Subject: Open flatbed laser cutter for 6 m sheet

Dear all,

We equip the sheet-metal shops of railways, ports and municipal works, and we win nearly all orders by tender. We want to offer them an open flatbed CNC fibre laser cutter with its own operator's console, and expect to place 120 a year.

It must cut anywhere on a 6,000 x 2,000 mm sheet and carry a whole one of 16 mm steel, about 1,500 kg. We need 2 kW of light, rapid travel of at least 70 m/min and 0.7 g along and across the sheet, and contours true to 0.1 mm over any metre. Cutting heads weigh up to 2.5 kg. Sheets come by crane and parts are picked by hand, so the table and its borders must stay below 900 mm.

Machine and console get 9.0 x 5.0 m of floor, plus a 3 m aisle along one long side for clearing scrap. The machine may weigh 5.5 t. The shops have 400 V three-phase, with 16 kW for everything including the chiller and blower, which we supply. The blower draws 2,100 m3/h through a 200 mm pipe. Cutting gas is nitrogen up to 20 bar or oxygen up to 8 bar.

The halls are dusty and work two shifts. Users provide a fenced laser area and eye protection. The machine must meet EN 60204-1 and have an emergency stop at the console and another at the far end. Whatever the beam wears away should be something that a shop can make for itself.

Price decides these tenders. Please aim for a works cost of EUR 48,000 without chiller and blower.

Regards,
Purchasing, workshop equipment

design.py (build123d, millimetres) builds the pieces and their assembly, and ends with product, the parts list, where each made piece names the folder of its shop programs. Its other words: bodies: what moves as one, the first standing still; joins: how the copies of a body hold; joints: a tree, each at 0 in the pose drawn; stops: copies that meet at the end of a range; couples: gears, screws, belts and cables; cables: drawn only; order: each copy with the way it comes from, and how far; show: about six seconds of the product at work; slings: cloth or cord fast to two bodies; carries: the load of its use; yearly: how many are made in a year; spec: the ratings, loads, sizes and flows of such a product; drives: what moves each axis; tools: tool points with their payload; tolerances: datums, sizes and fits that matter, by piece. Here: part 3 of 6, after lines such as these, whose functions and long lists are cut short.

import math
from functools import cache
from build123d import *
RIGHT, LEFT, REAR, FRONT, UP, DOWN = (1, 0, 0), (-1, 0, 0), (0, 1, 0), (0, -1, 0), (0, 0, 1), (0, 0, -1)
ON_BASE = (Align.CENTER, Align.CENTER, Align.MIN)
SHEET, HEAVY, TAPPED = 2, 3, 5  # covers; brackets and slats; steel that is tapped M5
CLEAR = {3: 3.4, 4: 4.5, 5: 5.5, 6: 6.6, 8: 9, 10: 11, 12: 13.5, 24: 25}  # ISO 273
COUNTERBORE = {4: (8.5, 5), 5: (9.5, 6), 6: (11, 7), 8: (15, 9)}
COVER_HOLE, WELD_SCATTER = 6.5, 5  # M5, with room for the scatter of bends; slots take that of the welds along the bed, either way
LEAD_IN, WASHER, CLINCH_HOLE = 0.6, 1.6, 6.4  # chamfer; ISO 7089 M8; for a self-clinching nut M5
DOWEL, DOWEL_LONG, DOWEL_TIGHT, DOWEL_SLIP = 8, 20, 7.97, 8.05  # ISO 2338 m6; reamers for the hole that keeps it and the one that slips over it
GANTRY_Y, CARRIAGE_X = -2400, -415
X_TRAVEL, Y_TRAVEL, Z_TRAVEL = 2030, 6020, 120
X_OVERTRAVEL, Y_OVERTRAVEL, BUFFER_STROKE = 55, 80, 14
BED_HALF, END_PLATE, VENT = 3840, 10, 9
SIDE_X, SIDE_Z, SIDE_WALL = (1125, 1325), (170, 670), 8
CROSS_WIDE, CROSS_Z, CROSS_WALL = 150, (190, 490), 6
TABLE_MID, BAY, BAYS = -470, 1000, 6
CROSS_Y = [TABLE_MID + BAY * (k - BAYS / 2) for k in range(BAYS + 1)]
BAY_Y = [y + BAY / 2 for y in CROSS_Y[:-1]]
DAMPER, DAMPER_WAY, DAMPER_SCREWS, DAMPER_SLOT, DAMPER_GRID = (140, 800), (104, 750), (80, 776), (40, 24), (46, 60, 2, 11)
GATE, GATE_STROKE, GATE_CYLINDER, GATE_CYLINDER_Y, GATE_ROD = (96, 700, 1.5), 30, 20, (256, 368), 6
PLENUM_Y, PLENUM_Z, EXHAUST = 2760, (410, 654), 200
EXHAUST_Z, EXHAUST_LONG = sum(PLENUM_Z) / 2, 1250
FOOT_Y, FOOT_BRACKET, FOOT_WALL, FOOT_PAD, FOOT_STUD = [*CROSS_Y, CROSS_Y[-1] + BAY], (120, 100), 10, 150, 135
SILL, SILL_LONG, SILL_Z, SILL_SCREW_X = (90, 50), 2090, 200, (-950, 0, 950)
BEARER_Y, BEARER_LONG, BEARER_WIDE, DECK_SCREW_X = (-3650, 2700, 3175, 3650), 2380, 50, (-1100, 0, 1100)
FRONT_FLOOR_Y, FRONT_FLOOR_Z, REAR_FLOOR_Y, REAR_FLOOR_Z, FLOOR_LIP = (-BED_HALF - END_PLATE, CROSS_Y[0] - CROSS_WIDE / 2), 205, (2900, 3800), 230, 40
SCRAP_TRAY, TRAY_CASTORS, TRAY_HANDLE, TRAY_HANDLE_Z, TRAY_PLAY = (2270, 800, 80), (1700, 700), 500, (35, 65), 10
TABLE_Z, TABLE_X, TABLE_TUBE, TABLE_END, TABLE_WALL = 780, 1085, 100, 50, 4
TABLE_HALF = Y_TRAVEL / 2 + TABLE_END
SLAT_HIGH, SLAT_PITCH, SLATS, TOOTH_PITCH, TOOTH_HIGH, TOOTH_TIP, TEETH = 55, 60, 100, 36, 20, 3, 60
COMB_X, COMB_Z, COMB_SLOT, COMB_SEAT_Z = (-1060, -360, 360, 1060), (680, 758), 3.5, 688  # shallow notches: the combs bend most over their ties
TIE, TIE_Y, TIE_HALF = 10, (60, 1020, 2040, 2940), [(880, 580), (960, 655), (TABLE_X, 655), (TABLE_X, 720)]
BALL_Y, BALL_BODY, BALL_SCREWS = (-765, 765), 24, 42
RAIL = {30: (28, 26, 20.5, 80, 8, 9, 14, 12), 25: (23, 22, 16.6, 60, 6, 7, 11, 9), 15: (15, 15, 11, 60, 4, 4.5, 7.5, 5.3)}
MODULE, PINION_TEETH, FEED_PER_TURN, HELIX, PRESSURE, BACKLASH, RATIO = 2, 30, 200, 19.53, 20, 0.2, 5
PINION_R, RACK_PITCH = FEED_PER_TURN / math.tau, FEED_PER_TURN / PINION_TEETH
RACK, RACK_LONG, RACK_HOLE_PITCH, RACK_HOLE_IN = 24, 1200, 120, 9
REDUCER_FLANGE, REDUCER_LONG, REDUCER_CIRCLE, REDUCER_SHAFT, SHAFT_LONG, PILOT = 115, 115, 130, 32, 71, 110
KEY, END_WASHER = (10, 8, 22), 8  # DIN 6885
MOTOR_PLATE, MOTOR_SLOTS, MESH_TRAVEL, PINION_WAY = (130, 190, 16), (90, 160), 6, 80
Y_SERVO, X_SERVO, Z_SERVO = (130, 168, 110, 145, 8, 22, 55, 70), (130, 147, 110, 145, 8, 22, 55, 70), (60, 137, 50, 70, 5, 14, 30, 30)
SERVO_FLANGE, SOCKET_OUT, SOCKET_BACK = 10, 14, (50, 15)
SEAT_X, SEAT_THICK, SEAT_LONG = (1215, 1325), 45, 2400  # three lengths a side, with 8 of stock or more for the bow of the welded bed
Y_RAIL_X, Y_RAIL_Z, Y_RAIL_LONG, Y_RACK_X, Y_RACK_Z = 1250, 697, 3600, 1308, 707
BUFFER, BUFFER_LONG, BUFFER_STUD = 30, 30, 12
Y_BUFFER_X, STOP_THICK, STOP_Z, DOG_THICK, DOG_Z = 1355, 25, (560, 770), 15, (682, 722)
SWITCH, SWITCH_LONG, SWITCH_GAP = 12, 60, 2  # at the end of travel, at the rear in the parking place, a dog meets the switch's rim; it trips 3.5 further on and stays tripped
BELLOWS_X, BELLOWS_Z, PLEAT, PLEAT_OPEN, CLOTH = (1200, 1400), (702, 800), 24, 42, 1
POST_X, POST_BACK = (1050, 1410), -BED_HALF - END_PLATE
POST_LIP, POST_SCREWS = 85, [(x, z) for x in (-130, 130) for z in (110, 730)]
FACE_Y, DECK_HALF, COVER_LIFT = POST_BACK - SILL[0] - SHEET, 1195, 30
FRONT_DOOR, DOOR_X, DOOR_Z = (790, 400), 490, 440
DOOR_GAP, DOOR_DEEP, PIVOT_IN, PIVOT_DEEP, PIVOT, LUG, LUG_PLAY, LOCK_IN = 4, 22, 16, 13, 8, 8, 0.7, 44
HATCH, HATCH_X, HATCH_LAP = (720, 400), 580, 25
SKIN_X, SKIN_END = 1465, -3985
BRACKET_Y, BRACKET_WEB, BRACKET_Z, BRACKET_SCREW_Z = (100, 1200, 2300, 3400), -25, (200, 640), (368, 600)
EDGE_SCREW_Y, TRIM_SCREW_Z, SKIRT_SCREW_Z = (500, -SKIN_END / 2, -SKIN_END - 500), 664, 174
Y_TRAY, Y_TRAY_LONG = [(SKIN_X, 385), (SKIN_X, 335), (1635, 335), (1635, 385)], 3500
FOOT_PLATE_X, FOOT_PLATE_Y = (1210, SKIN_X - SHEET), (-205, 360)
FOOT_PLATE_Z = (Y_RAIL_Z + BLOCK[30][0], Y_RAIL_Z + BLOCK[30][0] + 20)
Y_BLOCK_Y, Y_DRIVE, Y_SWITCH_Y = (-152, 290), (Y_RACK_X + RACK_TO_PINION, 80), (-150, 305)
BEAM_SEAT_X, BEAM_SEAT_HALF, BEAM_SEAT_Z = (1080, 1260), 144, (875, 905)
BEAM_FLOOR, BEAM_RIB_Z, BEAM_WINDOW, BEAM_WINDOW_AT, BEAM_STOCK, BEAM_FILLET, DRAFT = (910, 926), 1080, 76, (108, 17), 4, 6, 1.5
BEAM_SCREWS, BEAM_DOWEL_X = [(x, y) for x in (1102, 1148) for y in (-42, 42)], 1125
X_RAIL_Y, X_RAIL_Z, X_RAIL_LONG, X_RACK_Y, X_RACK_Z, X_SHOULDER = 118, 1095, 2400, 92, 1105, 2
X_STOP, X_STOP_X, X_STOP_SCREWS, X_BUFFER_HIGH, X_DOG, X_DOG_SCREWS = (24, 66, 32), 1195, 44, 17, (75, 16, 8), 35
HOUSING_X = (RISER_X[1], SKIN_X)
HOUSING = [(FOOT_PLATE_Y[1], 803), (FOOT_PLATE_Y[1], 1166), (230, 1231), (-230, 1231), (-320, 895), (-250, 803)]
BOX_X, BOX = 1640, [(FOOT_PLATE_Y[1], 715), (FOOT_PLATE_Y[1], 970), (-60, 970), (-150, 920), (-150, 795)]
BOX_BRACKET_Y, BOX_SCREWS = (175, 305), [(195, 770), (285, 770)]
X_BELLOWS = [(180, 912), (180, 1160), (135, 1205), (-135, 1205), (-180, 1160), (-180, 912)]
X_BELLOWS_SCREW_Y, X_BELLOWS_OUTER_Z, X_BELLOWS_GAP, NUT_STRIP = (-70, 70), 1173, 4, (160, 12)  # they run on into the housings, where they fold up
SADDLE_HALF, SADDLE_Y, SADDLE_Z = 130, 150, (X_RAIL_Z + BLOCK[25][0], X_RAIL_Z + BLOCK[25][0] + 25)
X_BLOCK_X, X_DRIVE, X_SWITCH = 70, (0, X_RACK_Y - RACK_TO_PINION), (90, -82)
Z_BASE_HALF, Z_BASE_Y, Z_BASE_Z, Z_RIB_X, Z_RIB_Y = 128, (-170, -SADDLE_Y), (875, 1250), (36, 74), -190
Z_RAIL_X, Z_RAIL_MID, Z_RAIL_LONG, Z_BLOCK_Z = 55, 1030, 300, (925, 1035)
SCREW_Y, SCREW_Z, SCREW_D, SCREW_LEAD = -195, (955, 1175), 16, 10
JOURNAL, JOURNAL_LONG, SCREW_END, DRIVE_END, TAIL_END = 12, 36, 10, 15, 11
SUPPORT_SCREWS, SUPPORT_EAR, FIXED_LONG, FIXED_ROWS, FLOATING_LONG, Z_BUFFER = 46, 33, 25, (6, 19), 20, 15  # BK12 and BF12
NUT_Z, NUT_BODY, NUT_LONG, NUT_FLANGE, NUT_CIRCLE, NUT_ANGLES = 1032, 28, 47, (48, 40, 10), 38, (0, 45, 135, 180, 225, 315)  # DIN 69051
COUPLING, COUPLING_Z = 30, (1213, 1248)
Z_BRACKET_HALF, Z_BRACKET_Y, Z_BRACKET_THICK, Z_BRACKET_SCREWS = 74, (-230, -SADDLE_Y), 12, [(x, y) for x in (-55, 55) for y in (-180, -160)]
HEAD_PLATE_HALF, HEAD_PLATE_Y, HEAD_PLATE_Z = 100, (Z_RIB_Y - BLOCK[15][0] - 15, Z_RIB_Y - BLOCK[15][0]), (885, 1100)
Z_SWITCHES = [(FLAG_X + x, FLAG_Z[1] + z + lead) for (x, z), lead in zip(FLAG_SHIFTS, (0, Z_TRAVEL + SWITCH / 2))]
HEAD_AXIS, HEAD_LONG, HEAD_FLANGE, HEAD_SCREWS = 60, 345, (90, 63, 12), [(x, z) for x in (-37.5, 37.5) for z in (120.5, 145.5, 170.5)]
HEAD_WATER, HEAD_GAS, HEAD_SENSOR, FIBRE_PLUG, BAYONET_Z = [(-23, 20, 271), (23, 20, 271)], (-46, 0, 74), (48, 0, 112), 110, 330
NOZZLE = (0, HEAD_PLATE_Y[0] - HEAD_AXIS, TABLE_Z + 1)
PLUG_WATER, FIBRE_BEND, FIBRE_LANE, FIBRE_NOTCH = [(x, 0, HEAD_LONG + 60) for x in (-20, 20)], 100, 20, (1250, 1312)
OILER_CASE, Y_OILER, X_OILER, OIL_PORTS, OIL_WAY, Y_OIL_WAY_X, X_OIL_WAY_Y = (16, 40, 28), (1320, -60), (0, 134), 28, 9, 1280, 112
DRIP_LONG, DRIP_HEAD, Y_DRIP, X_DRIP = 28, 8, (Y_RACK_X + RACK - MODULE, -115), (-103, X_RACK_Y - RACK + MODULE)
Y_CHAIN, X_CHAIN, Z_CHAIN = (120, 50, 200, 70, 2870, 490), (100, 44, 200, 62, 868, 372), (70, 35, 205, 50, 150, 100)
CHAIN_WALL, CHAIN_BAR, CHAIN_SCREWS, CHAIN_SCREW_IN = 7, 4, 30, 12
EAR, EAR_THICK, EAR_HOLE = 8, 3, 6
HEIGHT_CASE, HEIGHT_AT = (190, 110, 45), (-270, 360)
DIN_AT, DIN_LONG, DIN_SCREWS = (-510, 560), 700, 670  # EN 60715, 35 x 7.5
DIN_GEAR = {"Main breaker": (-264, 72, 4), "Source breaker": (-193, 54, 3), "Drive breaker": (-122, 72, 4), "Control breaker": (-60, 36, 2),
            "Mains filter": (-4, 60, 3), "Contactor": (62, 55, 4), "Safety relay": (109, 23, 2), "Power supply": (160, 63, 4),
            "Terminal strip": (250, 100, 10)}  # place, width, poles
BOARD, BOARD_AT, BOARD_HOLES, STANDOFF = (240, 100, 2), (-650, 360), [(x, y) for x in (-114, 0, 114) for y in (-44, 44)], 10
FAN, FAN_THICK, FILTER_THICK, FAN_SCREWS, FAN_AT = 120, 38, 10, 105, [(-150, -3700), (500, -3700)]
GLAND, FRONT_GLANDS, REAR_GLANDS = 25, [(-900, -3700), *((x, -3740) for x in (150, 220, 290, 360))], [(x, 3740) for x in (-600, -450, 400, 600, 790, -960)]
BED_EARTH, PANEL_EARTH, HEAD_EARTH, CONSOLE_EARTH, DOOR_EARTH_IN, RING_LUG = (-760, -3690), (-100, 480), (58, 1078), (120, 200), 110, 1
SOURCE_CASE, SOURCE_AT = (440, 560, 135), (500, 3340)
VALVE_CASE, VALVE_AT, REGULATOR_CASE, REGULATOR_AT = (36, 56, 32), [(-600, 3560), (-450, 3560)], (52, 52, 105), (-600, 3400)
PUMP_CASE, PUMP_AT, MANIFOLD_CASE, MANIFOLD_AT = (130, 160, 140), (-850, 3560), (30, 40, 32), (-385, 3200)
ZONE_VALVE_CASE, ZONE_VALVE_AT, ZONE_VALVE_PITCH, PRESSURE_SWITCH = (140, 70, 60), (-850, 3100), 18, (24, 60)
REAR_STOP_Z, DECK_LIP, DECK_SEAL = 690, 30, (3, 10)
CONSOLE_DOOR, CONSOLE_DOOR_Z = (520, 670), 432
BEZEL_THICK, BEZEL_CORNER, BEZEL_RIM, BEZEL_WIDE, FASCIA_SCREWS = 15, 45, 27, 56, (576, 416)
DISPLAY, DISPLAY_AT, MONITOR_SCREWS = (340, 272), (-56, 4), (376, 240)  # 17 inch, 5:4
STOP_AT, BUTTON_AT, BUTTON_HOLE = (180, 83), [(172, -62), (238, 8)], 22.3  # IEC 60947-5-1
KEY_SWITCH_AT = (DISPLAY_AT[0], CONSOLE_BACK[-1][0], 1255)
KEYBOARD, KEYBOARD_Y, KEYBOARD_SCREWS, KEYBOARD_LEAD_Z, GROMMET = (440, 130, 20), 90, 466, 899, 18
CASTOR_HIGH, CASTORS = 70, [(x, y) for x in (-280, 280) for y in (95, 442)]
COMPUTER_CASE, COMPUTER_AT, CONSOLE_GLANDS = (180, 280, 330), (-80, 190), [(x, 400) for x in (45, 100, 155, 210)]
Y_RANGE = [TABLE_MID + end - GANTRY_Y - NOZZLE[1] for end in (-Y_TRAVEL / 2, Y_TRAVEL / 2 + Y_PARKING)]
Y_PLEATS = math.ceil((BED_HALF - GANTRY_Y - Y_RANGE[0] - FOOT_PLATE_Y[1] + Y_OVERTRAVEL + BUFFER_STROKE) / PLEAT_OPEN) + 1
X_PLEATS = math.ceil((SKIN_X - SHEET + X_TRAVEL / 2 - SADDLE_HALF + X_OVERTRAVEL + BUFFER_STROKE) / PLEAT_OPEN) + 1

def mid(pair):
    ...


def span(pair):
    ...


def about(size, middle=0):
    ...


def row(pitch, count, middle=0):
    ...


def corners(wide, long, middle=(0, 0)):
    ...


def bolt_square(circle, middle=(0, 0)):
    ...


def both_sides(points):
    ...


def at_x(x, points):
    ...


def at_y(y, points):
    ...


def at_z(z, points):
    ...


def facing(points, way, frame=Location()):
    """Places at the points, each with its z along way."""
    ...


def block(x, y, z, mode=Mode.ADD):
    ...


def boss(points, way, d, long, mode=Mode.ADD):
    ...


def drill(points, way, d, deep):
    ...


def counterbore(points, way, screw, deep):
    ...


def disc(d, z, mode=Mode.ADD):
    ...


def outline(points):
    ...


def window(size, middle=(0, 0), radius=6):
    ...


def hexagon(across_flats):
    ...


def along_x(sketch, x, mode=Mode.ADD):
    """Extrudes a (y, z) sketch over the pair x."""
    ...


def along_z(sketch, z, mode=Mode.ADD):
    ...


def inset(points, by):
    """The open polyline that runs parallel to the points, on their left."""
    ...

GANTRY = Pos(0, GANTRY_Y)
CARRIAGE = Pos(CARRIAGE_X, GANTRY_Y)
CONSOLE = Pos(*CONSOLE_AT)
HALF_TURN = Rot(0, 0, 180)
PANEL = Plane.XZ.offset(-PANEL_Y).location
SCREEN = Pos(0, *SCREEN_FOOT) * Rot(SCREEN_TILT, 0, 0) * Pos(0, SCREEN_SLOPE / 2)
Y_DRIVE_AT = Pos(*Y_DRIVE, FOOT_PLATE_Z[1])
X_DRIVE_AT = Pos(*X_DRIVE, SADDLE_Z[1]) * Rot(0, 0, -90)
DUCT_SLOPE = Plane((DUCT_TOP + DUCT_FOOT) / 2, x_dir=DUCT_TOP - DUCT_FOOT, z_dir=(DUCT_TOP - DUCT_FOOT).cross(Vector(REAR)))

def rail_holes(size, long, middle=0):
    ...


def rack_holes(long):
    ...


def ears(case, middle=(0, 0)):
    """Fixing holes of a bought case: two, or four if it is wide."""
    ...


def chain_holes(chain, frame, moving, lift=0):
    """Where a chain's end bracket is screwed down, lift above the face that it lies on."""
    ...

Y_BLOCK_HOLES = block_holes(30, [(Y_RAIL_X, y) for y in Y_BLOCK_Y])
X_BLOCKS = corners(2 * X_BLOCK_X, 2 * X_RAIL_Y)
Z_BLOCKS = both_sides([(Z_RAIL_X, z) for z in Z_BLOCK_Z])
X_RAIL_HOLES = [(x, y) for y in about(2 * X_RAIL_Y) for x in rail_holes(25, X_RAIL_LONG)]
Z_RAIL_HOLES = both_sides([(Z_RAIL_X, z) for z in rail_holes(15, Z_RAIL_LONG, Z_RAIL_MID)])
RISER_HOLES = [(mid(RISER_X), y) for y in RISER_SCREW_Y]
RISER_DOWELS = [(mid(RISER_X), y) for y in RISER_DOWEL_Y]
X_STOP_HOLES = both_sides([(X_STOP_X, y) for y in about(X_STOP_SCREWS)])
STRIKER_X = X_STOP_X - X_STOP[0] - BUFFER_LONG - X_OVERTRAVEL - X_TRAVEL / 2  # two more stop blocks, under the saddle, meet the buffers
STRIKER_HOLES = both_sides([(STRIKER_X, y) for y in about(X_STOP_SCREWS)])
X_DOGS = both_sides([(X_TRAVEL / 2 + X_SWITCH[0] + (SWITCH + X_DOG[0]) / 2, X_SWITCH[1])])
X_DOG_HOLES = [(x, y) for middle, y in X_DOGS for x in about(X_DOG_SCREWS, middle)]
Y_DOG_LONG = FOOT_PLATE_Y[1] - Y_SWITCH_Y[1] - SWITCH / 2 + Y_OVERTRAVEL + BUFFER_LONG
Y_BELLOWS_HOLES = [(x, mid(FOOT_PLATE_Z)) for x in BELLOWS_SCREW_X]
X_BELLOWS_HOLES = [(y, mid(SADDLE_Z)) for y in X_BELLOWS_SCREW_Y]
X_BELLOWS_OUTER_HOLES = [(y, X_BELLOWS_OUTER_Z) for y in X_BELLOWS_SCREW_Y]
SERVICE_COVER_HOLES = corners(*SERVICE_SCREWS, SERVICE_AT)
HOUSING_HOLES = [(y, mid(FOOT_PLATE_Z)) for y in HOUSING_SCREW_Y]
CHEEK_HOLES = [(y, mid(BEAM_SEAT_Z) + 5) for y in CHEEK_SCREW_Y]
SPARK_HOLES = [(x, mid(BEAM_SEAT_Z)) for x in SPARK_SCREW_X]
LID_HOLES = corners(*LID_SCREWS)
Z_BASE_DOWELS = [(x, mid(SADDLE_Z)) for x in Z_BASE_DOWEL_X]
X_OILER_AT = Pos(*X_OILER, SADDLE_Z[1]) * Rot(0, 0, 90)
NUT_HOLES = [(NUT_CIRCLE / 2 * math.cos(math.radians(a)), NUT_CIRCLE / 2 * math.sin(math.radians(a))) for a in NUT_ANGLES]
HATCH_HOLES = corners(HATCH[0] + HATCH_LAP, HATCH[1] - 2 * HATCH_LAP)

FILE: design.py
def make_rack():
    """Along y, its back on x = 0; a gap lies at y = 0 at half height."""
    lean, flank, line = RACK * math.tan(math.radians(HELIX)), math.tan(math.radians(PRESSURE)), RACK - MODULE
    gap = [(RACK, -RACK_PITCH / 4 - MODULE * flank), (line - 1.25 * MODULE, -RACK_PITCH / 4 + 1.25 * MODULE * flank)]
    gap += [(x, -y) for x, y in gap[::-1]]
    teeth = [(x, middle + y) for middle in row(RACK_PITCH, round(RACK_LONG / RACK_PITCH) + 5, lean / 2) for x, y in gap]
    with BuildPart() as rack:
        extrude(outline([(0, teeth[0][1]), *teeth, (0, teeth[-1][1])]), math.hypot(lean, RACK), dir=Vector(0, -lean, RACK).normalized())
        block((-1, RACK + 1), about(RACK_LONG), (-1, RACK + 1), Mode.INTERSECT)
        counterbore([(RACK_HOLE_IN, y, RACK) for y in rack_holes(RACK_LONG)], DOWN, 6, RACK)
    return rack.part


def pinion_section(turn):
    base = PINION_R * math.cos(math.radians(PRESSURE))

    def involute(r):
        angle = math.acos(min(base / r, 1))
        return math.tan(angle) - angle

    half = (RACK_PITCH / 2 - BACKLASH) / (2 * PINION_R) + involute(PINION_R)
    flank = [(r, involute(r) - half) for r in (PINION_R - 1.25 * MODULE, PINION_R - MODULE / 2, PINION_R + MODULE / 4, PINION_R + MODULE)]
    tooth = [*flank, *((r, -a) for r, a in flank[::-1])]
    polar = [(r, a + turn + math.tau * k / PINION_TEETH) for k in range(PINION_TEETH) for r, a in tooth]
    return outline([(r * math.cos(a), r * math.sin(a)) for r, a in polar])


def make_pinion():
    twist = math.tan(math.radians(HELIX)) / PINION_R
    with BuildPart() as pinion:
        loft([Plane.XY.offset(z) * pinion_section(twist * (z - RACK / 2)).face() for z in row(RACK / 4, 5, RACK / 2)])
        disc(REDUCER_SHAFT, (0, RACK), Mode.SUBTRACT)
        block((0, REDUCER_SHAFT / 2 + 3.3), about(KEY[0]), (0, RACK), Mode.SUBTRACT)
    return pinion.part


def make_pinion_key():
    wide, high, long = KEY
    with BuildPart() as key:
        with BuildSketch(Plane.YZ.offset(REDUCER_SHAFT / 2 - 5)):
            SlotOverall(long, wide, rotation=90)
        extrude(amount=high)
    return key.part


def make_reducer_case():
    flange, _, pilot, circle = Y_SERVO[:4]
    with BuildPart() as case:
        along_z(window((REDUCER_FLANGE, REDUCER_FLANGE), radius=10), (0, 30))
        disc(PILOT - 0.04, (-8, 0))
        disc(REDUCER_FLANGE - 1, (30, REDUCER_LONG - 30))
        along_z(window((flange, flange), radius=12), (REDUCER_LONG - 30, REDUCER_LONG))
        disc(pilot, (REDUCER_LONG - 7, REDUCER_LONG), Mode.SUBTRACT)
        disc(45.1, (-8, REDUCER_LONG), Mode.SUBTRACT)  # bearing seats
        disc(90.2, (24.9, 55.1), Mode.SUBTRACT)  # ring gear
        drill(at_z(0, bolt_square(REDUCER_CIRCLE)), UP, 8, 18)
        drill(at_z(REDUCER_LONG, bolt_square(circle)), DOWN, 8, 18)
    return case.part


def make_reducer_output():
    with BuildPart() as shaft:
        disc(REDUCER_SHAFT, (0.5 - SHAFT_LONG, RACK - SHAFT_LONG))
        disc(45, (RACK - SHAFT_LONG, 25))
        disc(90, (25, 50))  # planet carrier
        with Locations((0, 0, RACK / 2 - SHAFT_LONG)):
            add(make_pinion_key(), mode=Mode.SUBTRACT)
        drill([(0, 0, -SHAFT_LONG)], UP, 12, 28)
    return shaft.part


def make_reducer_input():
    with BuildPart() as hub:
        disc(60, (50.2, 55))  # sun gear's collar
        disc(45, (55, REDUCER_LONG - 10))
        disc(Y_SERVO[5], (58, REDUCER_LONG), Mode.SUBTRACT)
        block((0, 23), about(1.5), (REDUCER_LONG - 35, REDUCER_LONG), Mode.SUBTRACT)  # slit of the clamping hub
    return hub.part


def make_servo_stator(servo):
    flange, long, pilot, circle, screw, shaft, _, rotor = servo
    with BuildPart() as stator:
        along_z(window((flange, flange), radius=flange / 12), (0, long - 28))
        with Locations(*at_z(SERVO_FLANGE, corners(flange, flange))):  # flutes over the screws
            Cylinder((flange * math.sqrt(2) - circle) / 2 + screw + 1, long, align=ON_BASE, mode=Mode.SUBTRACT)
        disc(0.75 * flange, (long - 28, long))  # encoder cap
        chamfer(stator.edges().sort_by(Axis.Z)[-1], 3)
        disc(pilot - 0.04, (-3, 0))
        for back, d in zip(SOCKET_BACK, (0.2 * flange, 16)):  # power and encoder sockets
            boss([(0, 0, long - back)], REAR, d, flange / 2 + SOCKET_OUT)
        disc(shaft + 0.1, (-3, long - 12), Mode.SUBTRACT)
        disc(rotor + 1, (24.9, long - 54.9), Mode.SUBTRACT)
        drill(at_z(0, bolt_square(circle)), UP, CLEAR[screw], SERVO_FLANGE)
    return stator.part


def make_servo_rotor(servo):
    _, long, _, _, _, shaft, shaft_long, rotor_d = servo
    with BuildPart() as rotor:
        disc(shaft, (-shaft_long, long - 14))
        chamfer(rotor.edges().sort_by(Axis.Z)[0], 0.5)
        disc(rotor_d, (25, long - 55))
    return rotor.part


def make_ball_screw():
    long = span(SCREW_Z)
    with BuildPart() as screw:  # the fixed bearing's shoulder lies on z = 0
        disc(SCREW_END, (-long - TAIL_END, JOURNAL_LONG + DRIVE_END))
        chamfer(screw.edges().filter_by(GeomType.CIRCLE), 0.5)
        disc(SCREW_D, (-long, 0))
        disc(JOURNAL, (0, JOURNAL_LONG))
    return screw.part


def make_ball_nut():
    flange, flats, thick = NUT_FLANGE
    with BuildPart() as nut:
        disc(flange, (0, thick))
        Box(flange, flats, thick, align=ON_BASE, mode=Mode.INTERSECT)
        disc(NUT_BODY - 0.02, (-NUT_LONG, 0))
        chamfer(nut.edges().sort_by(Axis.Z)[0], 0.8)
        disc(SCREW_D + 0.4, (-NUT_LONG, thick), Mode.SUBTRACT)
        drill(at_z(0, NUT_HOLES), UP, CLEAR[5], thick)
    return nut.part


def make_screw_support(long, bearing, seat, rows):
    foot = Z_BASE_Y[0] - SCREW_Y
    with BuildPart() as support:
        block(about(60), (foot - SUPPORT_EAR, foot), (0, long))
        block(about(34), (-18, foot), (0, long))
        disc(20, (0, long), Mode.SUBTRACT)
        disc(bearing, seat, Mode.SUBTRACT)
        drill([(x, foot, z) for x in about(SUPPORT_SCREWS) for z in rows], FRONT, CLEAR[6], SUPPORT_EAR)
    return support.part


def make_fixed_inner_rings():
    with BuildPart() as rings:  # a pair of 7001 between two collars
        disc(18, (0, FIXED_LONG + 0.5))
        disc(21.9, (4.6, 20.4))
        disc(JOURNAL, (0, FIXED_LONG + 0.5), Mode.SUBTRACT)
    return rings.part


def make_coupling():
    long = span(COUPLING_Z)
    with BuildPart() as coupling:
        disc(COUPLING - 6, (0, long))  # disc pack
        for z in ((0, 13), (long - 13, long)):
            disc(COUPLING, z)
            block((0, COUPLING), about(1.2), z, Mode.SUBTRACT)  # slit of a clamping hub
        disc(SCREW_END, (0, long / 2), Mode.SUBTRACT)
        disc(Z_SERVO[5], (long / 2, long), Mode.SUBTRACT)
    return coupling.part


# ---------------------------------------------------------------- cutting head; the nozzle's tip is the origin

def make_head_body():
    wide, high, thick = HEAD_FLANGE
    level = about(high, HEAD_SCREWS[1][1])
    with BuildPart() as body:
        block(about(64), about(64), (50, 205))
        block(about(57), about(57), (205, 255))  # collimator
        chamfer(body.edges().filter_by(Axis.Z), 5)
        with Locations((0, 0, 28)):
            Cone(21, 27, 22, align=ON_BASE)
        disc(45, (255, 317))
        disc(35, (317, HEAD_LONG))  # QBH socket
        block(about(50), (-37, -32), (114, 188))  # focus unit
        boss([(0, -37, 155)], FRONT, 42, 2)
        block(about(56), (32, HEAD_AXIS), level)
        block(about(wide), (HEAD_AXIS - thick, HEAD_AXIS), level)
        boss(HEAD_WATER, DOWN, 10, 16)
        boss([HEAD_GAS], RIGHT, 14, 14)
        disc(30, (60, 300), Mode.SUBTRACT)
        disc(16, (28, HEAD_LONG), Mode.SUBTRACT)
        drill([HEAD_GAS], RIGHT, 7, -HEAD_GAS[0])
        disc(23, about(4.1, BAYONET_Z), Mode.SUBTRACT)
        block(about(4.4), about(23), (BAYONET_Z, HEAD_LONG), Mode.SUBTRACT)
        drill(at_y(HEAD_AXIS - thick, HEAD_SCREWS), REAR, CLEAR[5], thick)
        drill(at_y(HEAD_AXIS - thick, HEAD_SCREWS), REAR, 9, 7)
        block(about(40), (-32, 20), (90, 106), Mode.SUBTRACT)
    return body.part


def make_window_drawer():
    with BuildPart() as drawer:
        block(about(40), (-32, 20), (90, 106))
        block(about(54), (-35, -32), (89, 107))
        boss([(x, -35, 98) for x in about(42)], FRONT, 11, 8)
        disc(26, (90, 106), Mode.SUBTRACT)
    return drawer.part


def make_lens():
    with BuildPart() as lens:
        disc(30, (0, 5))
    return lens.part


def make_ceramic_ring():
    with BuildPart() as ring:
        disc(42, (14, 28))
        with PolarLocations(21.5, 10):
            Cylinder(2, 28, align=ON_BASE, mode=Mode.SUBTRACT)
        disc(11, (14, 28), Mode.SUBTRACT)
    return ring.part


def make_nozzle():
    with BuildPart() as nozzle:
        revolve(Plane.XZ * outline([(1, 0), (2.5, 0), (14, 8), (14, 11), (12, 11), (12, 14), (5.5, 14)]), Axis.Z)
    return nozzle.part


def make_sensor_amplifier():
    with BuildPart() as amplifier:
        along_z(window((26, 40), (45, 0), 3), (68, 92))
        boss([HEAD_SENSOR], DOWN, 15, 20)
    return amplifier.part


def make_fibre_plug():
    with BuildPart() as plug:
        disc(16, (HEAD_LONG - 35, HEAD_LONG))
        boss([(-11, 0, BAYONET_Z)], RIGHT, 4, 22)
        disc(27, (HEAD_LONG, HEAD_LONG + 80))
        boss(PLUG_WATER[:1], RIGHT, 10, 2 * PLUG_WATER[1][0])
        with Locations((0, 0, HEAD_LONG + 80)):
            Cone(11, 6, FIBRE_PLUG - 80, align=ON_BASE)
    return plug.part


# ---------------------------------------------------------------- bellows and drag chains

def end_frame(crest, edge, z):
    """A plate in the shape of the pleats that is closed above the edge."""
    root = inset(crest, PLEAT)
    along_z(outline([*crest, root[-1], (root[-1][0], edge), (root[0][0], edge), root[0]]), z)


def pleats(crest, z, count):
    folds = [outline([*line, *inset(line, CLOTH)[::-1]]).wire() for line in (crest, inset(crest, PLEAT))]
    add(Solid.make_loft([Pos(0, 0, z[0] + k * span(z) / (2 * count)) * folds[k % 2] for k in range(2 * count + 1)], ruled=True), clean=False)


def make_y_bellows(long):
    """Along z from the gantry's foot. That end is screwed on first, through the folded pleats and under the far frame; the far frame's tab from above."""
    (left, right), (low, top) = about(span(BELLOWS_X)), BELLOWS_Z
    crest, holes = [(right, low), (right, top), (left, top), (left, low)], [(x - mid(BELLOWS_X), z) for x, z in Y_BELLOWS_HOLES]
    with BuildPart() as cover:
        end_frame(crest, FOOT_PLATE_Z[0], (0, SHEET))
        drill(at_z(0, holes), UP, CLEAR[5], SHEET)
        end_frame(crest, FOOT_PLATE_Z[1], (long - SHEET, long))
        block((left, right), (top - SHEET, top), (long, long + END_PLATE - 0.5))
        drill([(x, top, long + END_PLATE / 2) for x, _ in holes], FRONT, CLEAR[5], SHEET)
        pleats(crest, (SHEET, long - SHEET), Y_PLEATS)
    return cover.part


def make_x_bellows(long):
    """Along z from the saddle, and fixed there first in the same way; the far end is screwed on from outside the housing."""
    with BuildPart() as cover:
        end_frame(X_BELLOWS, SADDLE_Z[0], (0, SHEET))
        drill(at_z(0, X_BELLOWS_HOLES), UP, CLEAR[5], SHEET)
        end_frame(X_BELLOWS, SADDLE_Z[1], (long - SHEET, long))
        drill(at_z(long, X_BELLOWS_OUTER_HOLES), DOWN, CLEAR[5], SHEET)
        pleats(X_BELLOWS, (SHEET, long - SHEET), X_PLEATS)
    return cover.part


def make_nut_strip():
    """It comes bonded inside the far frame of the X bellows."""
    with BuildPart() as strip:
        along_z(window(NUT_STRIP, (0, X_BELLOWS_OUTER_Z), 3), (0, TAPPED))
        drill(at_z(0, X_BELLOWS_OUTER_HOLES), UP, 5, TAPPED)
    return strip.part


@cache
def drag_chain(chain):
    """Bent about z, with both runs toward +x: the fixed one at -y, the moving one at +y."""
    wide, high, radius, pitch, fixed_run, moving_run = chain
    links = round(math.pi * radius / pitch)
    pins = [*(Vector(x, -radius) for x in range(fixed_run, 0, -pitch)),
            *(Vector(0, -radius).rotate(Axis.Z, -180 * k / links) for k in range(links)),
            *(Vector(x, radius) for x in range(0, moving_run + 1, pitch))]
    middles = [Location((a + b) / 2, math.degrees(math.atan2((b - a).Y, (b - a).X))) for a, b in zip(pins, pins[1:])]
    bands = [Plane.XY.offset(z) for z in (-wide / 2, wide / 2 - CHAIN_WALL)]
    with BuildPart() as links_and_bars:
        with BuildSketch(*bands):
            add(outline([*inset(pins, high / 2), *inset(pins, -high / 2)[::-1]]))
            with Locations(*inset(pins, high / 2)[1:-1], *inset(pins, -high / 2)[1:-1]):  # gaps between the links
                RegularPolygon(high / 6, 4, mode=Mode.SUBTRACT)
            with Locations(*pins[1:-1]):
                Circle(high / 7, mode=Mode.SUBTRACT)
        extrude(amount=CHAIN_WALL, dir=UP)
        with BuildSketch():
            with Locations(*middles[1:-1]):
                with GridLocations(0, high - CHAIN_BAR - 1, 1, 2):
                    Rectangle(0.4 * pitch, CHAIN_BAR)
            with Locations(*[chain_holes(chain, Location(), end, CHAIN_BAR / 2)[0][:2] for end in (False, True)]):  # end brackets
                Rectangle(2 * CHAIN_SCREW_IN, CHAIN_BAR)
        extrude(amount=wide / 2 - CHAIN_WALL, both=True)
        for end in (False, True):
            drill(chain_holes(chain, Location(), end), REAR, CLEAR[5], CHAIN_BAR)
    return links_and_bars.part


def make_chain_part(chain, moving):
    """A chain is a unit of two parts, the run that lies still and the loop that travels; its links roll from one into the other"""
    wide, high, radius, pitch, fixed_run, _ = chain
    start = fixed_run - pitch if chain == Z_CHAIN else -2 * radius
    with BuildPart() as part:
        add(drag_chain(chain))
        block((start, fixed_run + 1), (-2 * radius, high / 2 - radius + 1), about(wide + 2), Mode.SUBTRACT if moving else Mode.INTERSECT)
        add(part.solids().sort_by(SortBy.VOLUME)[-1], mode=Mode.REPLACE)
    return part.part


# ---------------------------------------------------------------- electrical and fluid units

def eared_case(case):
    wide, long, high = case
    with BuildPart() as unit:
        along_z(window(case, radius=3), (0, high))
        along_z(window((wide, long + 4 * EAR), radius=3), (0, EAR_THICK))
        drill(at_z(0, ears(case)), UP, EAR_HOLE, EAR_THICK)
    return unit.part


def make_servo_drive(case):
    wide, long, high = case
    with BuildPart() as drive:
        add(eared_case(case))
        for z in row(12, 6, 50):  # heat sink
            block((wide / 2 - 14, wide / 2), about(long), about(7, z), Mode.SUBTRACT)
        for x, y in corners(wide / 2, long / 2):  # mains, motor, command and encoder plugs
            block(about(14, x), about(50, y), (high, high + 14))
    return drive.part


def make_height_controller():
    wide, long, high = HEIGHT_CASE
    with BuildPart() as unit:
        add(eared_case(HEIGHT_CASE))
        along_z(window((80, 50), (-wide / 4, 10), 2), (high - 1, high), Mode.SUBTRACT)
        with Locations((wide / 4, 0, high)):
            with GridLocations(18, 18, 4, 4):
                Box(13, 13, 2)
    return unit.part


def make_din_rail():
    half = [(13.5, 0), (13.5, 6.5), (17.5, 6.5), (17.5, 7.5), (12.5, 7.5), (12.5, 1)]
    with BuildPart() as rail:
        along_x(outline([*half, *((-y, z) for y, z in half[::-1])]), about(DIN_LONG))
        drill([(x, 0, 0) for x in about(DIN_SCREWS)], UP, CLEAR[5], 1)
    return rail.part


def make_din_device(name):
    _, wide, poles = DIN_GEAR[name]
    half = [(17.5, 7.5), (17.5, 6.5), (16.9, 6.5), (17.6, 3), (44, 3), (44, 55), (23, 55), (23, 78)]  # the foot clips over the rail's lips
    with BuildPart() as device:
        along_x(outline([*half, *((-y, z) for y, z in half[::-1])]), about(wide))
        drill([(x, y, 55) for x in row(wide / poles, poles) for y in about(68)], DOWN, 6.5, 6)  # terminal screws
        if "breaker" in name:
            block(about(wide - 8), (2, 10), (78, 88))
    return device.part


def make_standoff():
    with BuildPart() as standoff:
        along_z(hexagon(5.5), (0, STANDOFF))
        disc(3, (-6, 0))
        disc(3, (STANDOFF - 7, STANDOFF), Mode.SUBTRACT)
    return standoff.part


def make_fan():
    with BuildPart() as fan:
        along_z(window((FAN, FAN)), (0, FAN_THICK))
        disc(FAN - 4, (0, FAN_THICK), Mode.SUBTRACT)
        disc(48, (0, FAN_THICK - 3))
        block(about(FAN), about(6), (0, 4))
        with Locations((0, 0, FAN_THICK / 2)):
            with PolarLocations(38, 7):
                Box(34, 28, 1.5, rotation=(45, 0, 0))
        drill(at_z(0, corners(FAN_SCREWS, FAN_SCREWS)), UP, CLEAR[4], FAN_THICK)
    return fan.part


def make_fan_filter():
    with BuildPart() as cassette:  # its mat slides out toward the door; the mat is not drawn
        along_z(window((FAN, FAN)), (0, FILTER_THICK))
        disc(FAN - 8, (0, FILTER_THICK), Mode.SUBTRACT)
        block(about(40), (-FAN / 2 - 8, -FAN / 2), about(4, FILTER_THICK / 2))
        drill(at_z(0, corners(FAN_SCREWS, FAN_SCREWS)), UP, CLEAR[4], FILTER_THICK)
    return cassette.part


def damper_slots():
    with BuildSketch() as slots:
        with GridLocations(*DAMPER_GRID):
            SlotOverall(*DAMPER_SLOT)
    return slots.sketch


def make_damper_frame():
    (wide, long, thick), (nose, tail) = GATE, GATE_CYLINDER_Y
    with BuildPart() as frame:
        block(about(wide + 6), about(long), (-2 * thick, 0))  # guides of the gate
        block(about(wide), about(long), (-thick, 0), Mode.SUBTRACT)
        block(about(wide - 8), about(long), (-2 * thick, 0), Mode.SUBTRACT)
        along_z(window(DAMPER), (0, SHEET))
        along_z(damper_slots(), (0, SHEET), Mode.SUBTRACT)
        drill(at_z(0, corners(*DAMPER_SCREWS)), UP, COVER_HOLE, SHEET)
        block(about(GATE_CYLINDER + 4), (tail, tail + 4), (-1.5 * GATE_CYLINDER - 2, 0))
        boss([(0, nose, -GATE_CYLINDER)], REAR, GATE_CYLINDER, tail - nose)
        drill([(0, nose, -GATE_CYLINDER)], REAR, GATE_ROD, 2 * GATE_STROKE)
    return frame.part


def make_damper_gate():
    """Drawn open; the cylinder's spring shuts it along y."""
    lug = GATE_CYLINDER_Y[0] - GATE_STROKE - 16
    with BuildPart() as gate:
        block(about(GATE[0]), about(GATE[1], -GATE_STROKE / 2), (-GATE[2], 0))
        along_z(damper_slots(), (-GATE[2], 0), Mode.SUBTRACT)
        block(about(GATE_CYLINDER), about(4, lug), (-GATE_CYLINDER - GATE_ROD, -GATE[2]))
        boss([(0, lug, -GATE_CYLINDER)], REAR, GATE_ROD, 2 * GATE_STROKE + 10)
    return gate.part


def make_zone_valves():
    _, long, high = ZONE_VALVE_CASE
    with BuildPart() as terminal:
        add(eared_case(ZONE_VALVE_CASE))
        for x in row(ZONE_VALVE_PITCH, BAYS + 1):  # seams of the six valves
            block(about(1, x), about(long), (high / 2, high), Mode.SUBTRACT)
    return terminal.part


def make_gas_manifold():
    with BuildPart() as manifold:
        add(eared_case(MANIFOLD_CASE))
        drill([(0, 0, MANIFOLD_CASE[2])], DOWN, 10, 12)
    return manifold.part

def make_pressure_switch():
    across, high = PRESSURE_SWITCH
    with BuildPart() as switch:
        disc(10, (-9, 0))
        along_z(hexagon(across), (0, high / 3))
        disc(across - 2, (high / 3, high))
    return switch.part


def make_oil_dripper():
    with BuildPart() as dripper:
        along_z(hexagon(DRIP_HEAD), (0, DRIP_HEAD))
        disc(6, (-10, 0))
        disc(4, (-DRIP_LONG, 0))
        disc(2, (-DRIP_LONG, DRIP_HEAD), Mode.SUBTRACT)
    return dripper.part


def make_laser_source():
    wide, long, high = SOURCE_CASE
    with BuildPart() as source:
        add(eared_case(SOURCE_CASE))
        boss([(120, -long / 2, high / 2)], FRONT, 30, 40)  # fibre outlet
        boss([(x, -long / 2, high / 2) for x in (-120, -60, 0)], FRONT, 34, 20)  # mains, bus and interlock sockets
        boss([(x, long / 2, high / 2) for x in about(200)], REAR, 20, 25)  # water
    return source.part


def make_gas_valve():
    high = VALVE_CASE[2]
    with BuildPart() as valve:
        add(eared_case(VALVE_CASE))
        disc(32, (high, high + 42))  # coil
        block((0, 40), about(26), (high + 8, high + 36))  # plug
    return valve.part


def make_gas_regulator():
    high = REGULATOR_CASE[2]
    with BuildPart() as regulator:
        add(eared_case(REGULATOR_CASE))
        disc(14, (high, high + 14))
    return regulator.part


def make_oil_pump():
    high = PUMP_CASE[2]
    with BuildPart() as pump:
        add(eared_case(PUMP_CASE))
        along_z(window((110, 90), (0, -25)), (high, high + 80))  # motor and timer
        boss([(0, 52, high)], UP, 40, 16)  # filler
    return pump.part


def make_computer():
    wide, long, high = COMPUTER_CASE
    with BuildPart() as computer:
        add(eared_case(COMPUTER_CASE))
        for z in row(14, 10, high / 3):
            block(about(wide - 50), (-long / 2, 3 - long / 2), about(6, z), Mode.SUBTRACT)
    return computer.part


def make_monitor():
    with BuildPart() as monitor:
        block(about(DISPLAY[0] + 10), about(DISPLAY[1] + 10), (-30, BEZEL_THICK - 1))
        along_z(window((MONITOR_SCREWS[0] + 16, DISPLAY[1] + 30)), (0, SHEET))
        drill(at_z(0, corners(*MONITOR_SCREWS)), UP, CLEAR[5], SHEET)
    return monitor.part


def make_display():
    with BuildPart() as glass:
        block(about(DISPLAY[0]), about(DISPLAY[1]), (BEZEL_THICK - 1, BEZEL_THICK + SHEET))
    return glass.part


def make_keyboard():
    with BuildPart() as keyboard:
        along_z(window(KEYBOARD), (0, KEYBOARD[2]))
        with Locations((0, 0, KEYBOARD[2])):
            with GridLocations(19, 19, 22, 6):
                Box(15, 15, 5, align=ON_BASE)
    return keyboard.part


def make_button_body(collar):
    with BuildPart() as body:
        disc(collar, (0, 3))
        disc(29.5, (3, 11))
        disc(22, (-13, 0))
        disc(18.3, (4, 11), Mode.SUBTRACT)
        disc(21, (4, 7), Mode.SUBTRACT)
    return body.part


def make_button_head(d, z):
    with BuildPart() as head:
        disc(d, z)
        fillet(head.edges().sort_by(Axis.Z)[-1], span(z) / 2)
        disc(18.3, (4, z[0]))
        disc(21, (4, 7))  # captive in the body
    return head.part


def make_key_head():
    with BuildPart() as head:
        add(make_button_head(22, (13, 19)))
        along_x(window((22, 26), (0, 31)), about(2.2))
    return head.part


def make_contact_block():
    with BuildPart() as contacts:
        along_z(window((29.5, 29.5), radius=2), (-19, -13))
        for x in about(10):
            block(about(9.7, x), about(38), (-47, -19))
    return contacts.part


def make_castor_fork():
    with BuildPart() as fork:
        along_x(outline([(-18, 58), (12, 18), (30, 18), (30, 58)]), about(28))
        block(about(22), (-20, 32), (0, 55), Mode.SUBTRACT)
        boss([(-14, 20, 25)], RIGHT, 6, 28)
        block(about(22), (25, 56), (55, 58))  # brake pedal
        disc(42, (58, CASTOR_HIGH))
        disc(10, (CASTOR_HIGH, CASTOR_HIGH + 15))
    return fork.part


def make_fixed_fork():
    with BuildPart() as fork:  # for a wheel like the console's
        along_x(outline([(-4, CASTOR_HIGH), (11, 17), (29, 17), (44, CASTOR_HIGH)]), about(28))
        block(about(22), about(60, 20), (0, CASTOR_HIGH), Mode.SUBTRACT)
        boss([(-14, 20, 25)], RIGHT, 6, 28)
        along_z(window((60, 60), (0, 20)), (CASTOR_HIGH - HEAVY, CASTOR_HIGH))
    return fork.part


def make_castor_wheel():
    with BuildPart() as wheel:
        boss([(-10, 20, 25)], RIGHT, 50, 20)
        chamfer(wheel.edges().filter_by(GeomType.CIRCLE), 3)
        drill([(-10, 20, 25)], RIGHT, 6, 20)
    return wheel.part


# ---------------------------------------------------------------- where each copy stands, and on which body

def on(body, places):
    return [(body, place) for place in places]


def bed(places=(Location(),)):
    return on("bed", places)


def gantry(places=(Location(),)):
    return on("gantry", [GANTRY * place for place in places])


def carriage(places=(Location(),), body="carriage"):
    return on(body, [CARRIAGE * place for place in places])


def slide(places=(Location(),)):
    return carriage(places, "Z slide")


def console(places=(Location(),)):
    return bed([CONSOLE * place for place in places])


def spots(points, frame=Location()):
    return [frame * Pos(*p) for p in points]


def turned(places):
    """The places, and the same again half a turn round the middle."""
    return [turn * place for turn in (Location(), HALF_TURN) for place in places]


def sideways(points, way):
    """Places on the right that face along way, and their mirror images."""
    return facing(points, way) + facing(both_sides(points)[len(points):], (-way[0], *way[1:]))


def within(frames, places=(Location(),)):
    return [(body, frame * place) for body, frame in frames for place in places]


QUARTER_TURN, OVER = Rot(0, 0, 90), Rot(0, 180, 0)
TABLE = Pos(0, TABLE_MID)
TUBE_Z = SIDE_Z[1] + TABLE_TUBE / 2
POSTS = bed(turned(spots(both_sides([(mid(POST_X), 0)]))))
FEET = bed(spots(both_sides([(mid(SIDE_X), y) for y in FOOT_Y])))
TRAYS = [(f"scrap tray {n}", Pos(0, y, CASTOR_HIGH)) for n, y in enumerate(BAY_Y, 1)]
TRAY_WHEELS = within(TRAYS, [place * QUARTER_TURN for place in spots(at_z(-CASTOR_HIGH, corners(*TRAY_CASTORS)))])
DUCTS = bed([Pos(0, y) * turn for turn in turned([Location()]) for y in BAY_Y])
DAMPERS = within(DUCTS, [DUCT_SLOPE.location])
TABLE_SIDES = bed(spots(at_z(TUBE_Z, corners(2 * TABLE_X + TABLE_TUBE, TABLE_HALF)), TABLE))
BALLS = within(TABLE_SIDES, spots([(0, y, TABLE_TUBE / 2) for y in BALL_Y]))
HATCHES = bed(facing(both_sides([(HATCH_X, -FACE_Y, DOOR_Z)]), REAR))
Y_RAILS = bed([place * QUARTER_TURN for place in spots(at_z(Y_RAIL_Z, corners(2 * Y_RAIL_X, Y_RAIL_LONG)))])
RACKS = (bed(turned(spots([(Y_RACK_X, y, Y_RACK_Z) for y in row(RACK_LONG, 2 * Y_RAIL_LONG // RACK_LONG)])))
         + gantry([Pos(x, X_RACK_Y, X_RACK_Z) * Rot(0, 0, -90) for x in about(RACK_LONG)]))
Y_STOP_Y = [GANTRY_Y + edge + end + way * (Y_OVERTRAVEL + BUFFER_LONG + STOP_THICK / 2) for edge, end, way in zip(FOOT_PLATE_Y, Y_RANGE, (-1, 1))]
Y_DOG_Y = [y + way * (STOP_THICK + Y_DOG_LONG) / 2 for y, way in zip(Y_STOP_Y, (1, -1))]
BUFFERS = (bed([at for y, way in zip(Y_STOP_Y, (REAR, FRONT)) for at in facing(both_sides([(Y_BUFFER_X, y + way[1] * STOP_THICK / 2, mid(FOOT_PLATE_Z))]), way)])
           + gantry(sideways([(X_STOP_X - X_STOP[0] / 2, 0, X_RAIL_Z + X_BUFFER_HIGH)], LEFT)))
Y_SWITCHES = both_sides([(Y_BUFFER_X, y) for y in Y_SWITCH_Y])

# Each rack drive: its name, body, frame, and how far it stands along its rack
DRIVE_UNITS = [("right Y", "gantry", GANTRY * Y_DRIVE_AT, GANTRY_Y + Y_DRIVE[1]),
               ("left Y", "gantry", GANTRY * Pos(-2 * Y_DRIVE[0], 0) * Y_DRIVE_AT * HALF_TURN, -GANTRY_Y - Y_DRIVE[1]),
               ("X", "carriage", CARRIAGE * X_DRIVE_AT, CARRIAGE_X)]
PLATES = [(body, frame) for _, body, frame, _ in DRIVE_UNITS]
REDUCERS = within(PLATES, [Pos(0, 0, MOTOR_PLATE[2])])
SERVOS = within(REDUCERS, [Pos(0, 0, REDUCER_LONG)])
OUTPUTS = [(f"{name} pinion", frame * Pos(0, 0, MOTOR_PLATE[2]) * Rot(0, 0, 360 * along / FEED_PER_TURN)) for name, _, frame, along in DRIVE_UNITS]
INPUTS = [(f"{name} rotor", frame * Pos(0, 0, MOTOR_PLATE[2])) for name, _, frame, _ in DRIVE_UNITS]

# Each door: its name, frame and opening
DOORS = [("right door", Plane((DOOR_X, FACE_Y, DOOR_Z), x_dir=RIGHT, z_dir=REAR).location, FRONT_DOOR),
         ("left door", Plane((-DOOR_X, FACE_Y, DOOR_Z), x_dir=LEFT, z_dir=REAR).location, FRONT_DOOR),
         ("console door", CONSOLE * Plane((0, 0, CONSOLE_DOOR_Z), x_dir=RIGHT, z_dir=REAR).location, CONSOLE_DOOR)]
LOCKS = [(name, frame * Pos(LOCK_IN - wide / 2, 0) * OVER) for name, frame, (wide, _) in DOORS]
LUGS = bed([frame * Pos(wide / 2 - PIVOT_IN, 0) * turn for _, frame, (wide, high) in DOORS for turn in turned([Pos(0, high / 2 - DOOR_GAP + LUG_PLAY + LUG / 2)])])

SCREW_AXIS = Pos(0, SCREW_Y)
HEAD = slide([Pos(*NOZZLE)])
UPRIGHT = Plane((0, 0, 0), x_dir=UP, z_dir=FRONT).location
Z_SERVO_Z = Z_BASE_Z[1] + Z_BRACKET_THICK
FASCIA = SCREEN * Pos(0, 0, BEZEL_THICK + SHEET)
BUTTON_NAMES = ("Emergency stop", "Stop button", "Start button", "Key switch", "Emergency stop")
BUTTONS = console(spots([STOP_AT, *BUTTON_AT], FASCIA) + facing([KEY_SWITCH_AT], REAR)) + bed(facing([(0, -FACE_Y, REAR_STOP_Z)], REAR))
CASTOR_PLACES = console([place * HALF_TURN for place in spots(CASTORS)])
OILERS = gantry([Pos(*Y_OILER, FOOT_PLATE_Z[1]), Pos(-Y_OILER[0], Y_OILER[1], FOOT_PLATE_Z[1]) * HALF_TURN]) + carriage([X_OILER_AT])
EARTH_STUDS = ([(name, frame * Pos(wide / 2 - DOOR_EARTH_IN, 0, SHEET)) for name, frame, (wide, _) in DOORS]
               + bed([Pos(*BED_EARTH, FRONT_FLOOR_Z)]) + console([Pos(*CONSOLE_EARTH, CASTOR_HIGH + HEAVY)]))
EARTH_SCREWS = bed([PANEL * Pos(*PANEL_EARTH) * HALF_TURN]) + slide([Pos(HEAD_EARTH[0], HEAD_PLATE_Y[0], HEAD_EARTH[1]) * UPRIGHT])
GLANDS = (bed(facing(at_z(FRONT_FLOOR_Z - HEAVY, FRONT_GLANDS) + at_z(REAR_FLOOR_Z - HEAVY, REAR_GLANDS), DOWN))
          + console(spots(at_z(CASTOR_HIGH + HEAVY, CONSOLE_GLANDS))))
FRONT_BELLOWS, REAR_BELLOWS = (-BED_HALF, GANTRY_Y + FOOT_PLATE_Y[0]), (GANTRY_Y + FOOT_PLATE_Y[1], BED_HALF)
LEFT_BELLOWS, RIGHT_BELLOWS = (SHEET - SKIN_X, CARRIAGE_X - SADDLE_HALF), (CARRIAGE_X + SADDLE_HALF, SKIN_X - SHEET)
BRACKETS = [way * y for way in (1, -1) for y in BRACKET_Y]

COPIES = {
    # Bed weldment
    "Side beam": bed(spots(at_z(mid(SIDE_Z), corners(2 * mid(SIDE_X), BED_HALF)))),
    "Cross member": bed(spots([(0, y, mid(CROSS_Z)) for y in CROSS_Y])),
    "End plate": bed([Pos(0, y) * turn for y in about(2 * BED_HALF + END_PLATE) for turn in turned([Location()])]),
    "Seat bar": bed(turned(spots([(0, y) for y in row(SEAT_LONG, 3)]))),
    "Foot bracket": within(FEET, [Pos(0, 0, SIDE_Z[0] - FOOT_BRACKET[1] / 2)]),
    "Slag shield": bed(spots([(0, y) for y in CROSS_Y[1:-1]])),
    "End shield": bed([TABLE * place for place in turned([Pos(0, -BAY * BAYS / 2)])]),
    "Extraction panel": DUCTS,
    "Front bulkhead": bed([Pos(0, CROSS_Y[0])]),
    "Rear bulkhead": bed([Pos(0, CROSS_Y[-1]) * HALF_TURN]),
    "Plenum": bed(),
    "Exhaust pipe": bed(facing([(0, PLENUM_Y, EXHAUST_Z)], REAR)),
    "Sill": bed(turned([Pos(0, POST_BACK - SILL[0] / 2, SILL_Z)])),
    "Deck bearer": bed(spots([(0, y) for y in BEARER_Y])),
    "Front floor": bed(),
    "Rear floor": bed(),
    "Cover bracket": bed(turned(spots([(0, y) for y in BRACKETS]))),
    "Y stop": bed([Pos(0, y) * turn for y in Y_STOP_Y for turn in turned([Location()])]),
    "Y dog": bed(spots(both_sides([(Y_BUFFER_X, y) for y in Y_DOG_Y]))),
    "Levelling foot": FEET,
    "Foot nut": within(FEET, facing([(0, 0, SIDE_Z[0] - FOOT_BRACKET[1])], DOWN)),
    "Foot lock nut": within(FEET, [Pos(0, 0, SIDE_Z[0] - FOOT_BRACKET[1] + FOOT_WALL)]),
    # Table
    "Table side": TABLE_SIDES,
    "Table side cap": bed(spots(at_z(TUBE_Z, corners(2 * TABLE_X + TABLE_TUBE, 2 * TABLE_HALF + SHEET)), TABLE)),
    "Table end": bed(spots([(0, y, TUBE_Z) for y in about(Y_TRAVEL + TABLE_END)], TABLE)),
    "Slat tie": bed(spots([(0, way * y) for way in (1, -1) for y in TIE_Y], TABLE)),
    "Slat comb": bed([TABLE * place for place in turned(spots([(x, 0) for x in COMB_X]))]),
    "Slat": bed(spots([(0, y, TABLE_Z - SLAT_HIGH) for y in row(SLAT_PITCH, SLATS)], TABLE)),
    "Scrap tray": TRAYS,
    "Tray handle": TRAYS,
    "Tray castor fork": TRAY_WHEELS,
    "Tray castor wheel": TRAY_WHEELS,
    "Damper frame": DAMPERS,
    "Damper gate": [(body, place * Pos(0, GATE_STROKE * (abs(place.position.Y - GANTRY_Y - NOZZLE[1]) > BAY / 2))) for body, place in DAMPERS],
    "Damper screw": within(DAMPERS, spots(at_z(SHEET, corners(*DAMPER_SCREWS)))),
    "Ball transfer unit": BALLS,
    "Ball unit screw": within(BALLS, spots([(0, y, 2) for y in about(BALL_SCREWS)])),
    # Bed covers
    "Post wrap": POSTS,
    "Post cheek": within(POSTS, spots([(x, 0) for x in about(span(POST_X) - SHEET)])),
    "Post screw": within(POSTS, facing(at_y(-BED_HALF, POST_SCREWS), REAR)),
    "Front cover": bed(),
    "Rear cover": bed([HALF_TURN]),
    "Deck seal": bed(spots([(0, y, TABLE_Z - DECK_LIP + 1) for y in about(2 * TABLE_HALF + DECK_SEAL[0])], TABLE)),
    "End cover screw": bed(spots([(x, y, TABLE_Z) for x in DECK_SCREW_X for y in BEARER_Y]) + turned(facing([(x, FACE_Y, SILL_Z) for x in SILL_SCREW_X], FRONT))),
    "Service hatch": HATCHES,
    "Hatch screw": within(HATCHES, spots(at_z(SHEET, HATCH_HOLES))),
    "Front door": [(name, frame) for name, frame, _ in DOORS[:2]],
    "Console door": [DOORS[2][:2]],
    "Pivot lug": LUGS,
    "Pivot pin": within(LUGS, facing([(0, LUG / 2, PIVOT_DEEP)], FRONT)),
    "Door keeper": bed([frame * Pos(-wide / 2, 0) for _, frame, (wide, _) in DOORS]),
    "Cam lock barrel": LOCKS,
    "Cam lock plug": [(f"{name} lock", place) for name, place in LOCKS],
    "Cam lock nut": within(LOCKS, facing([(0, 0, -SHEET)], DOWN)),
    "Side panel": bed([*turned([Pos(SKIN_X - SHEET / 2, 0)]), Pos(SHEET / 2 - SKIN_X, 0)]),
    "Ported side panel": bed([Pos(SKIN_X - SHEET / 2, 0) * HALF_TURN]),
    "Side trim": bed(turned(spots([(0, y) for y in about(-SKIN_END)]))),
    "Right nose trim": bed(turned([Location()])),
    "Left nose trim": bed(turned([Location()])),
    "Front skirt": bed(),
    "Rear skirt": bed(),
    "Rear tray skirt": bed(),
    "Front tray skirt": bed(),
    "Trim screw": bed(turned(facing([(SKIN_X, way * y, z) for way in (-1, 1) for y in EDGE_SCREW_Y for z in (TRIM_SCREW_Z, SKIRT_SCREW_Z)], RIGHT))),
    "Side panel screw": bed(facing([(SKIN_X + lift, y, z) for y in BRACKETS for lift, z in zip((SHEET, 0), BRACKET_SCREW_Z)], RIGHT)
                            + facing([(-SKIN_X, y, z) for y in BRACKETS for z in BRACKET_SCREW_Z], LEFT)),
    "Y chain tray": bed(spots([(0, -Y_TRAY_LONG), (0, 0)])),
    # Guides, racks, buffers and switches
    "Y rail": Y_RAILS,
    "Y rail screw": within(Y_RAILS, spots([(x, 0, RAIL[30][1] - RAIL[30][7]) for x in rail_holes(30, Y_RAIL_LONG)])),
    "Y block": gantry([place * QUARTER_TURN for place in spots(both_sides([(Y_RAIL_X, y, Y_RAIL_Z) for y in Y_BLOCK_Y]))]),
    "X rail": gantry(spots([(0, y, X_RAIL_Z) for y in about(2 * X_RAIL_Y)])),
    "X rail screw": gantry(spots(at_z(X_RAIL_Z + RAIL[25][1] - RAIL[25][7], X_RAIL_HOLES))),
    "X block": carriage(spots(at_z(X_RAIL_Z, X_BLOCKS))),
    "Z rail": carriage([Pos(x, Z_RIB_Y, Z_RAIL_MID) * UPRIGHT for x in about(2 * Z_RAIL_X)]),
    "Z rail screw": carriage(facing(at_y(Z_RIB_Y - RAIL[15][1] + RAIL[15][7], Z_RAIL_HOLES), FRONT)),
    "Z block": slide([place * UPRIGHT for place in spots(at_y(Z_RIB_Y, Z_BLOCKS))]),
    "Rack": RACKS,
    "Rack screw": within(RACKS, spots([(RACK_HOLE_IN, y, RACK - COUNTERBORE[6][1]) for y in rack_holes(RACK_LONG)])),
    "Buffer": BUFFERS,
    "Buffer stud": BUFFERS,
    "Limit switch": (gantry(spots(at_z(DOG_Z[1] + SWITCH_GAP, Y_SWITCHES))) + carriage(spots(at_z(X_RAIL_Z + X_DOG[2] + SWITCH_GAP, both_sides([X_SWITCH]))))
                     + carriage(facing(at_y(HEAD_PLATE_Y[1] + TAPPED + SWITCH_GAP, Z_SWITCHES), REAR))),
    "Switch nut": (gantry(spots(at_z(FOOT_PLATE_Z[1], Y_SWITCHES))) + carriage(spots(at_z(SADDLE_Z[1], both_sides([X_SWITCH]))))
                   + carriage(facing(at_y(Z_BASE_Y[0], Z_SWITCHES), FRONT))),
    "X dog": gantry(spots(at_z(X_RAIL_Z, X_DOGS))),
    "X dog screw": gantry(spots(at_z(X_RAIL_Z + X_DOG[2] - COUNTERBORE[4][1], X_DOG_HOLES))),
    "X stop": gantry(spots(both_sides([(X_STOP_X, 0, X_RAIL_Z)]))) + carriage(facing(both_sides([(STRIKER_X, 0, SADDLE_Z[0])]), DOWN)),
    "X stop screw": (gantry(spots(at_z(X_RAIL_Z + X_STOP[2] - COUNTERBORE[8][1], X_STOP_HOLES)))
                     + carriage(facing(at_z(SADDLE_Z[0] - X_STOP[2] + COUNTERBORE[8][1], STRIKER_HOLES), DOWN))),
    # Gantry
    "Foot plate": gantry([Location(), Pos(0, 0, sum(FOOT_PLATE_Z)) * OVER]),
    "Pinion guard": gantry(spots(both_sides([(FOOT_PLATE_X[0] - SHEET / 2, 0)]))),
    "Guard screw": gantry(sideways(at_x(FOOT_PLATE_X[0] - SHEET, HOUSING_HOLES), LEFT)),
    "Y block washer": gantry(spots(at_z(FOOT_PLATE_Z[1], both_sides(Y_BLOCK_HOLES)))),
    "Y block screw": gantry(spots(at_z(FOOT_PLATE_Z[1] + WASHER, both_sides(Y_BLOCK_HOLES)))),
    "Gantry riser": gantry(turned([Location()])),
    "Beam seat": gantry(turned([Location()])),
    "Riser screw": gantry(spots(at_z(BEAM_SEAT_Z[1], both_sides(RISER_HOLES)))),
    "Gantry beam": gantry(),
    "Beam screw": gantry(spots(at_z(BEAM_FLOOR[1] - 1, both_sides(BEAM_SCREWS)))),
    "Dowel": (gantry(spots([(x, y, z - DOWEL_LONG / 2) for z, pins in ((FOOT_PLATE_Z[1], RISER_DOWELS), (BEAM_SEAT_Z[0], RISER_DOWELS),
                                                                     (BEAM_SEAT_Z[1], [(BEAM_DOWEL_X, 0)])) for x, y in both_sides(pins)]))
              + carriage(facing(at_y(DOWEL_LONG / 2 - SADDLE_Y, Z_BASE_DOWELS), FRONT))),
    "Spark shield": gantry(),
    "Spark shield screw": gantry(facing(at_y(-BEAM_SEAT_HALF - SHEET, both_sides(SPARK_HOLES)), FRONT)),
    "Housing wrap": gantry(spots(both_sides([(mid(HOUSING_X), 0)]))),
    "Housing lid": gantry(spots(both_sides([(mid(HOUSING_X), 0)]))),
    "Lid screw": gantry(spots(both_sides([(mid(HOUSING_X) + x, y, HOUSING[2][1] + SHEET) for x, y in LID_HOLES]))),
    "Inner cheek": gantry(spots(both_sides([(HOUSING_X[0] + SHEET / 2, 0)]))),
    "Ported cheek": gantry([Pos(SKIN_X - SHEET / 2, 0)]),
    "Outer cheek": gantry([Pos(SHEET / 2 - SKIN_X, 0)]),
    "Housing screw": gantry(sideways(at_x(SKIN_X, HOUSING_HOLES) + at_x(HOUSING_X[0] + SHEET, CHEEK_HOLES), RIGHT)),
    "Service cover": gantry(spots(both_sides([(SKIN_X + SHEET / 2, 0)]))),
    "Service cover screw": gantry(sideways(at_x(SKIN_X + SHEET, SERVICE_COVER_HOLES), RIGHT)),
    "Box bracket": gantry(),
    "Box wrap": gantry(),
    "Box cheek": gantry(),
    "Box screw": gantry(facing(at_x(BOX_X, BOX_SCREWS), RIGHT)),
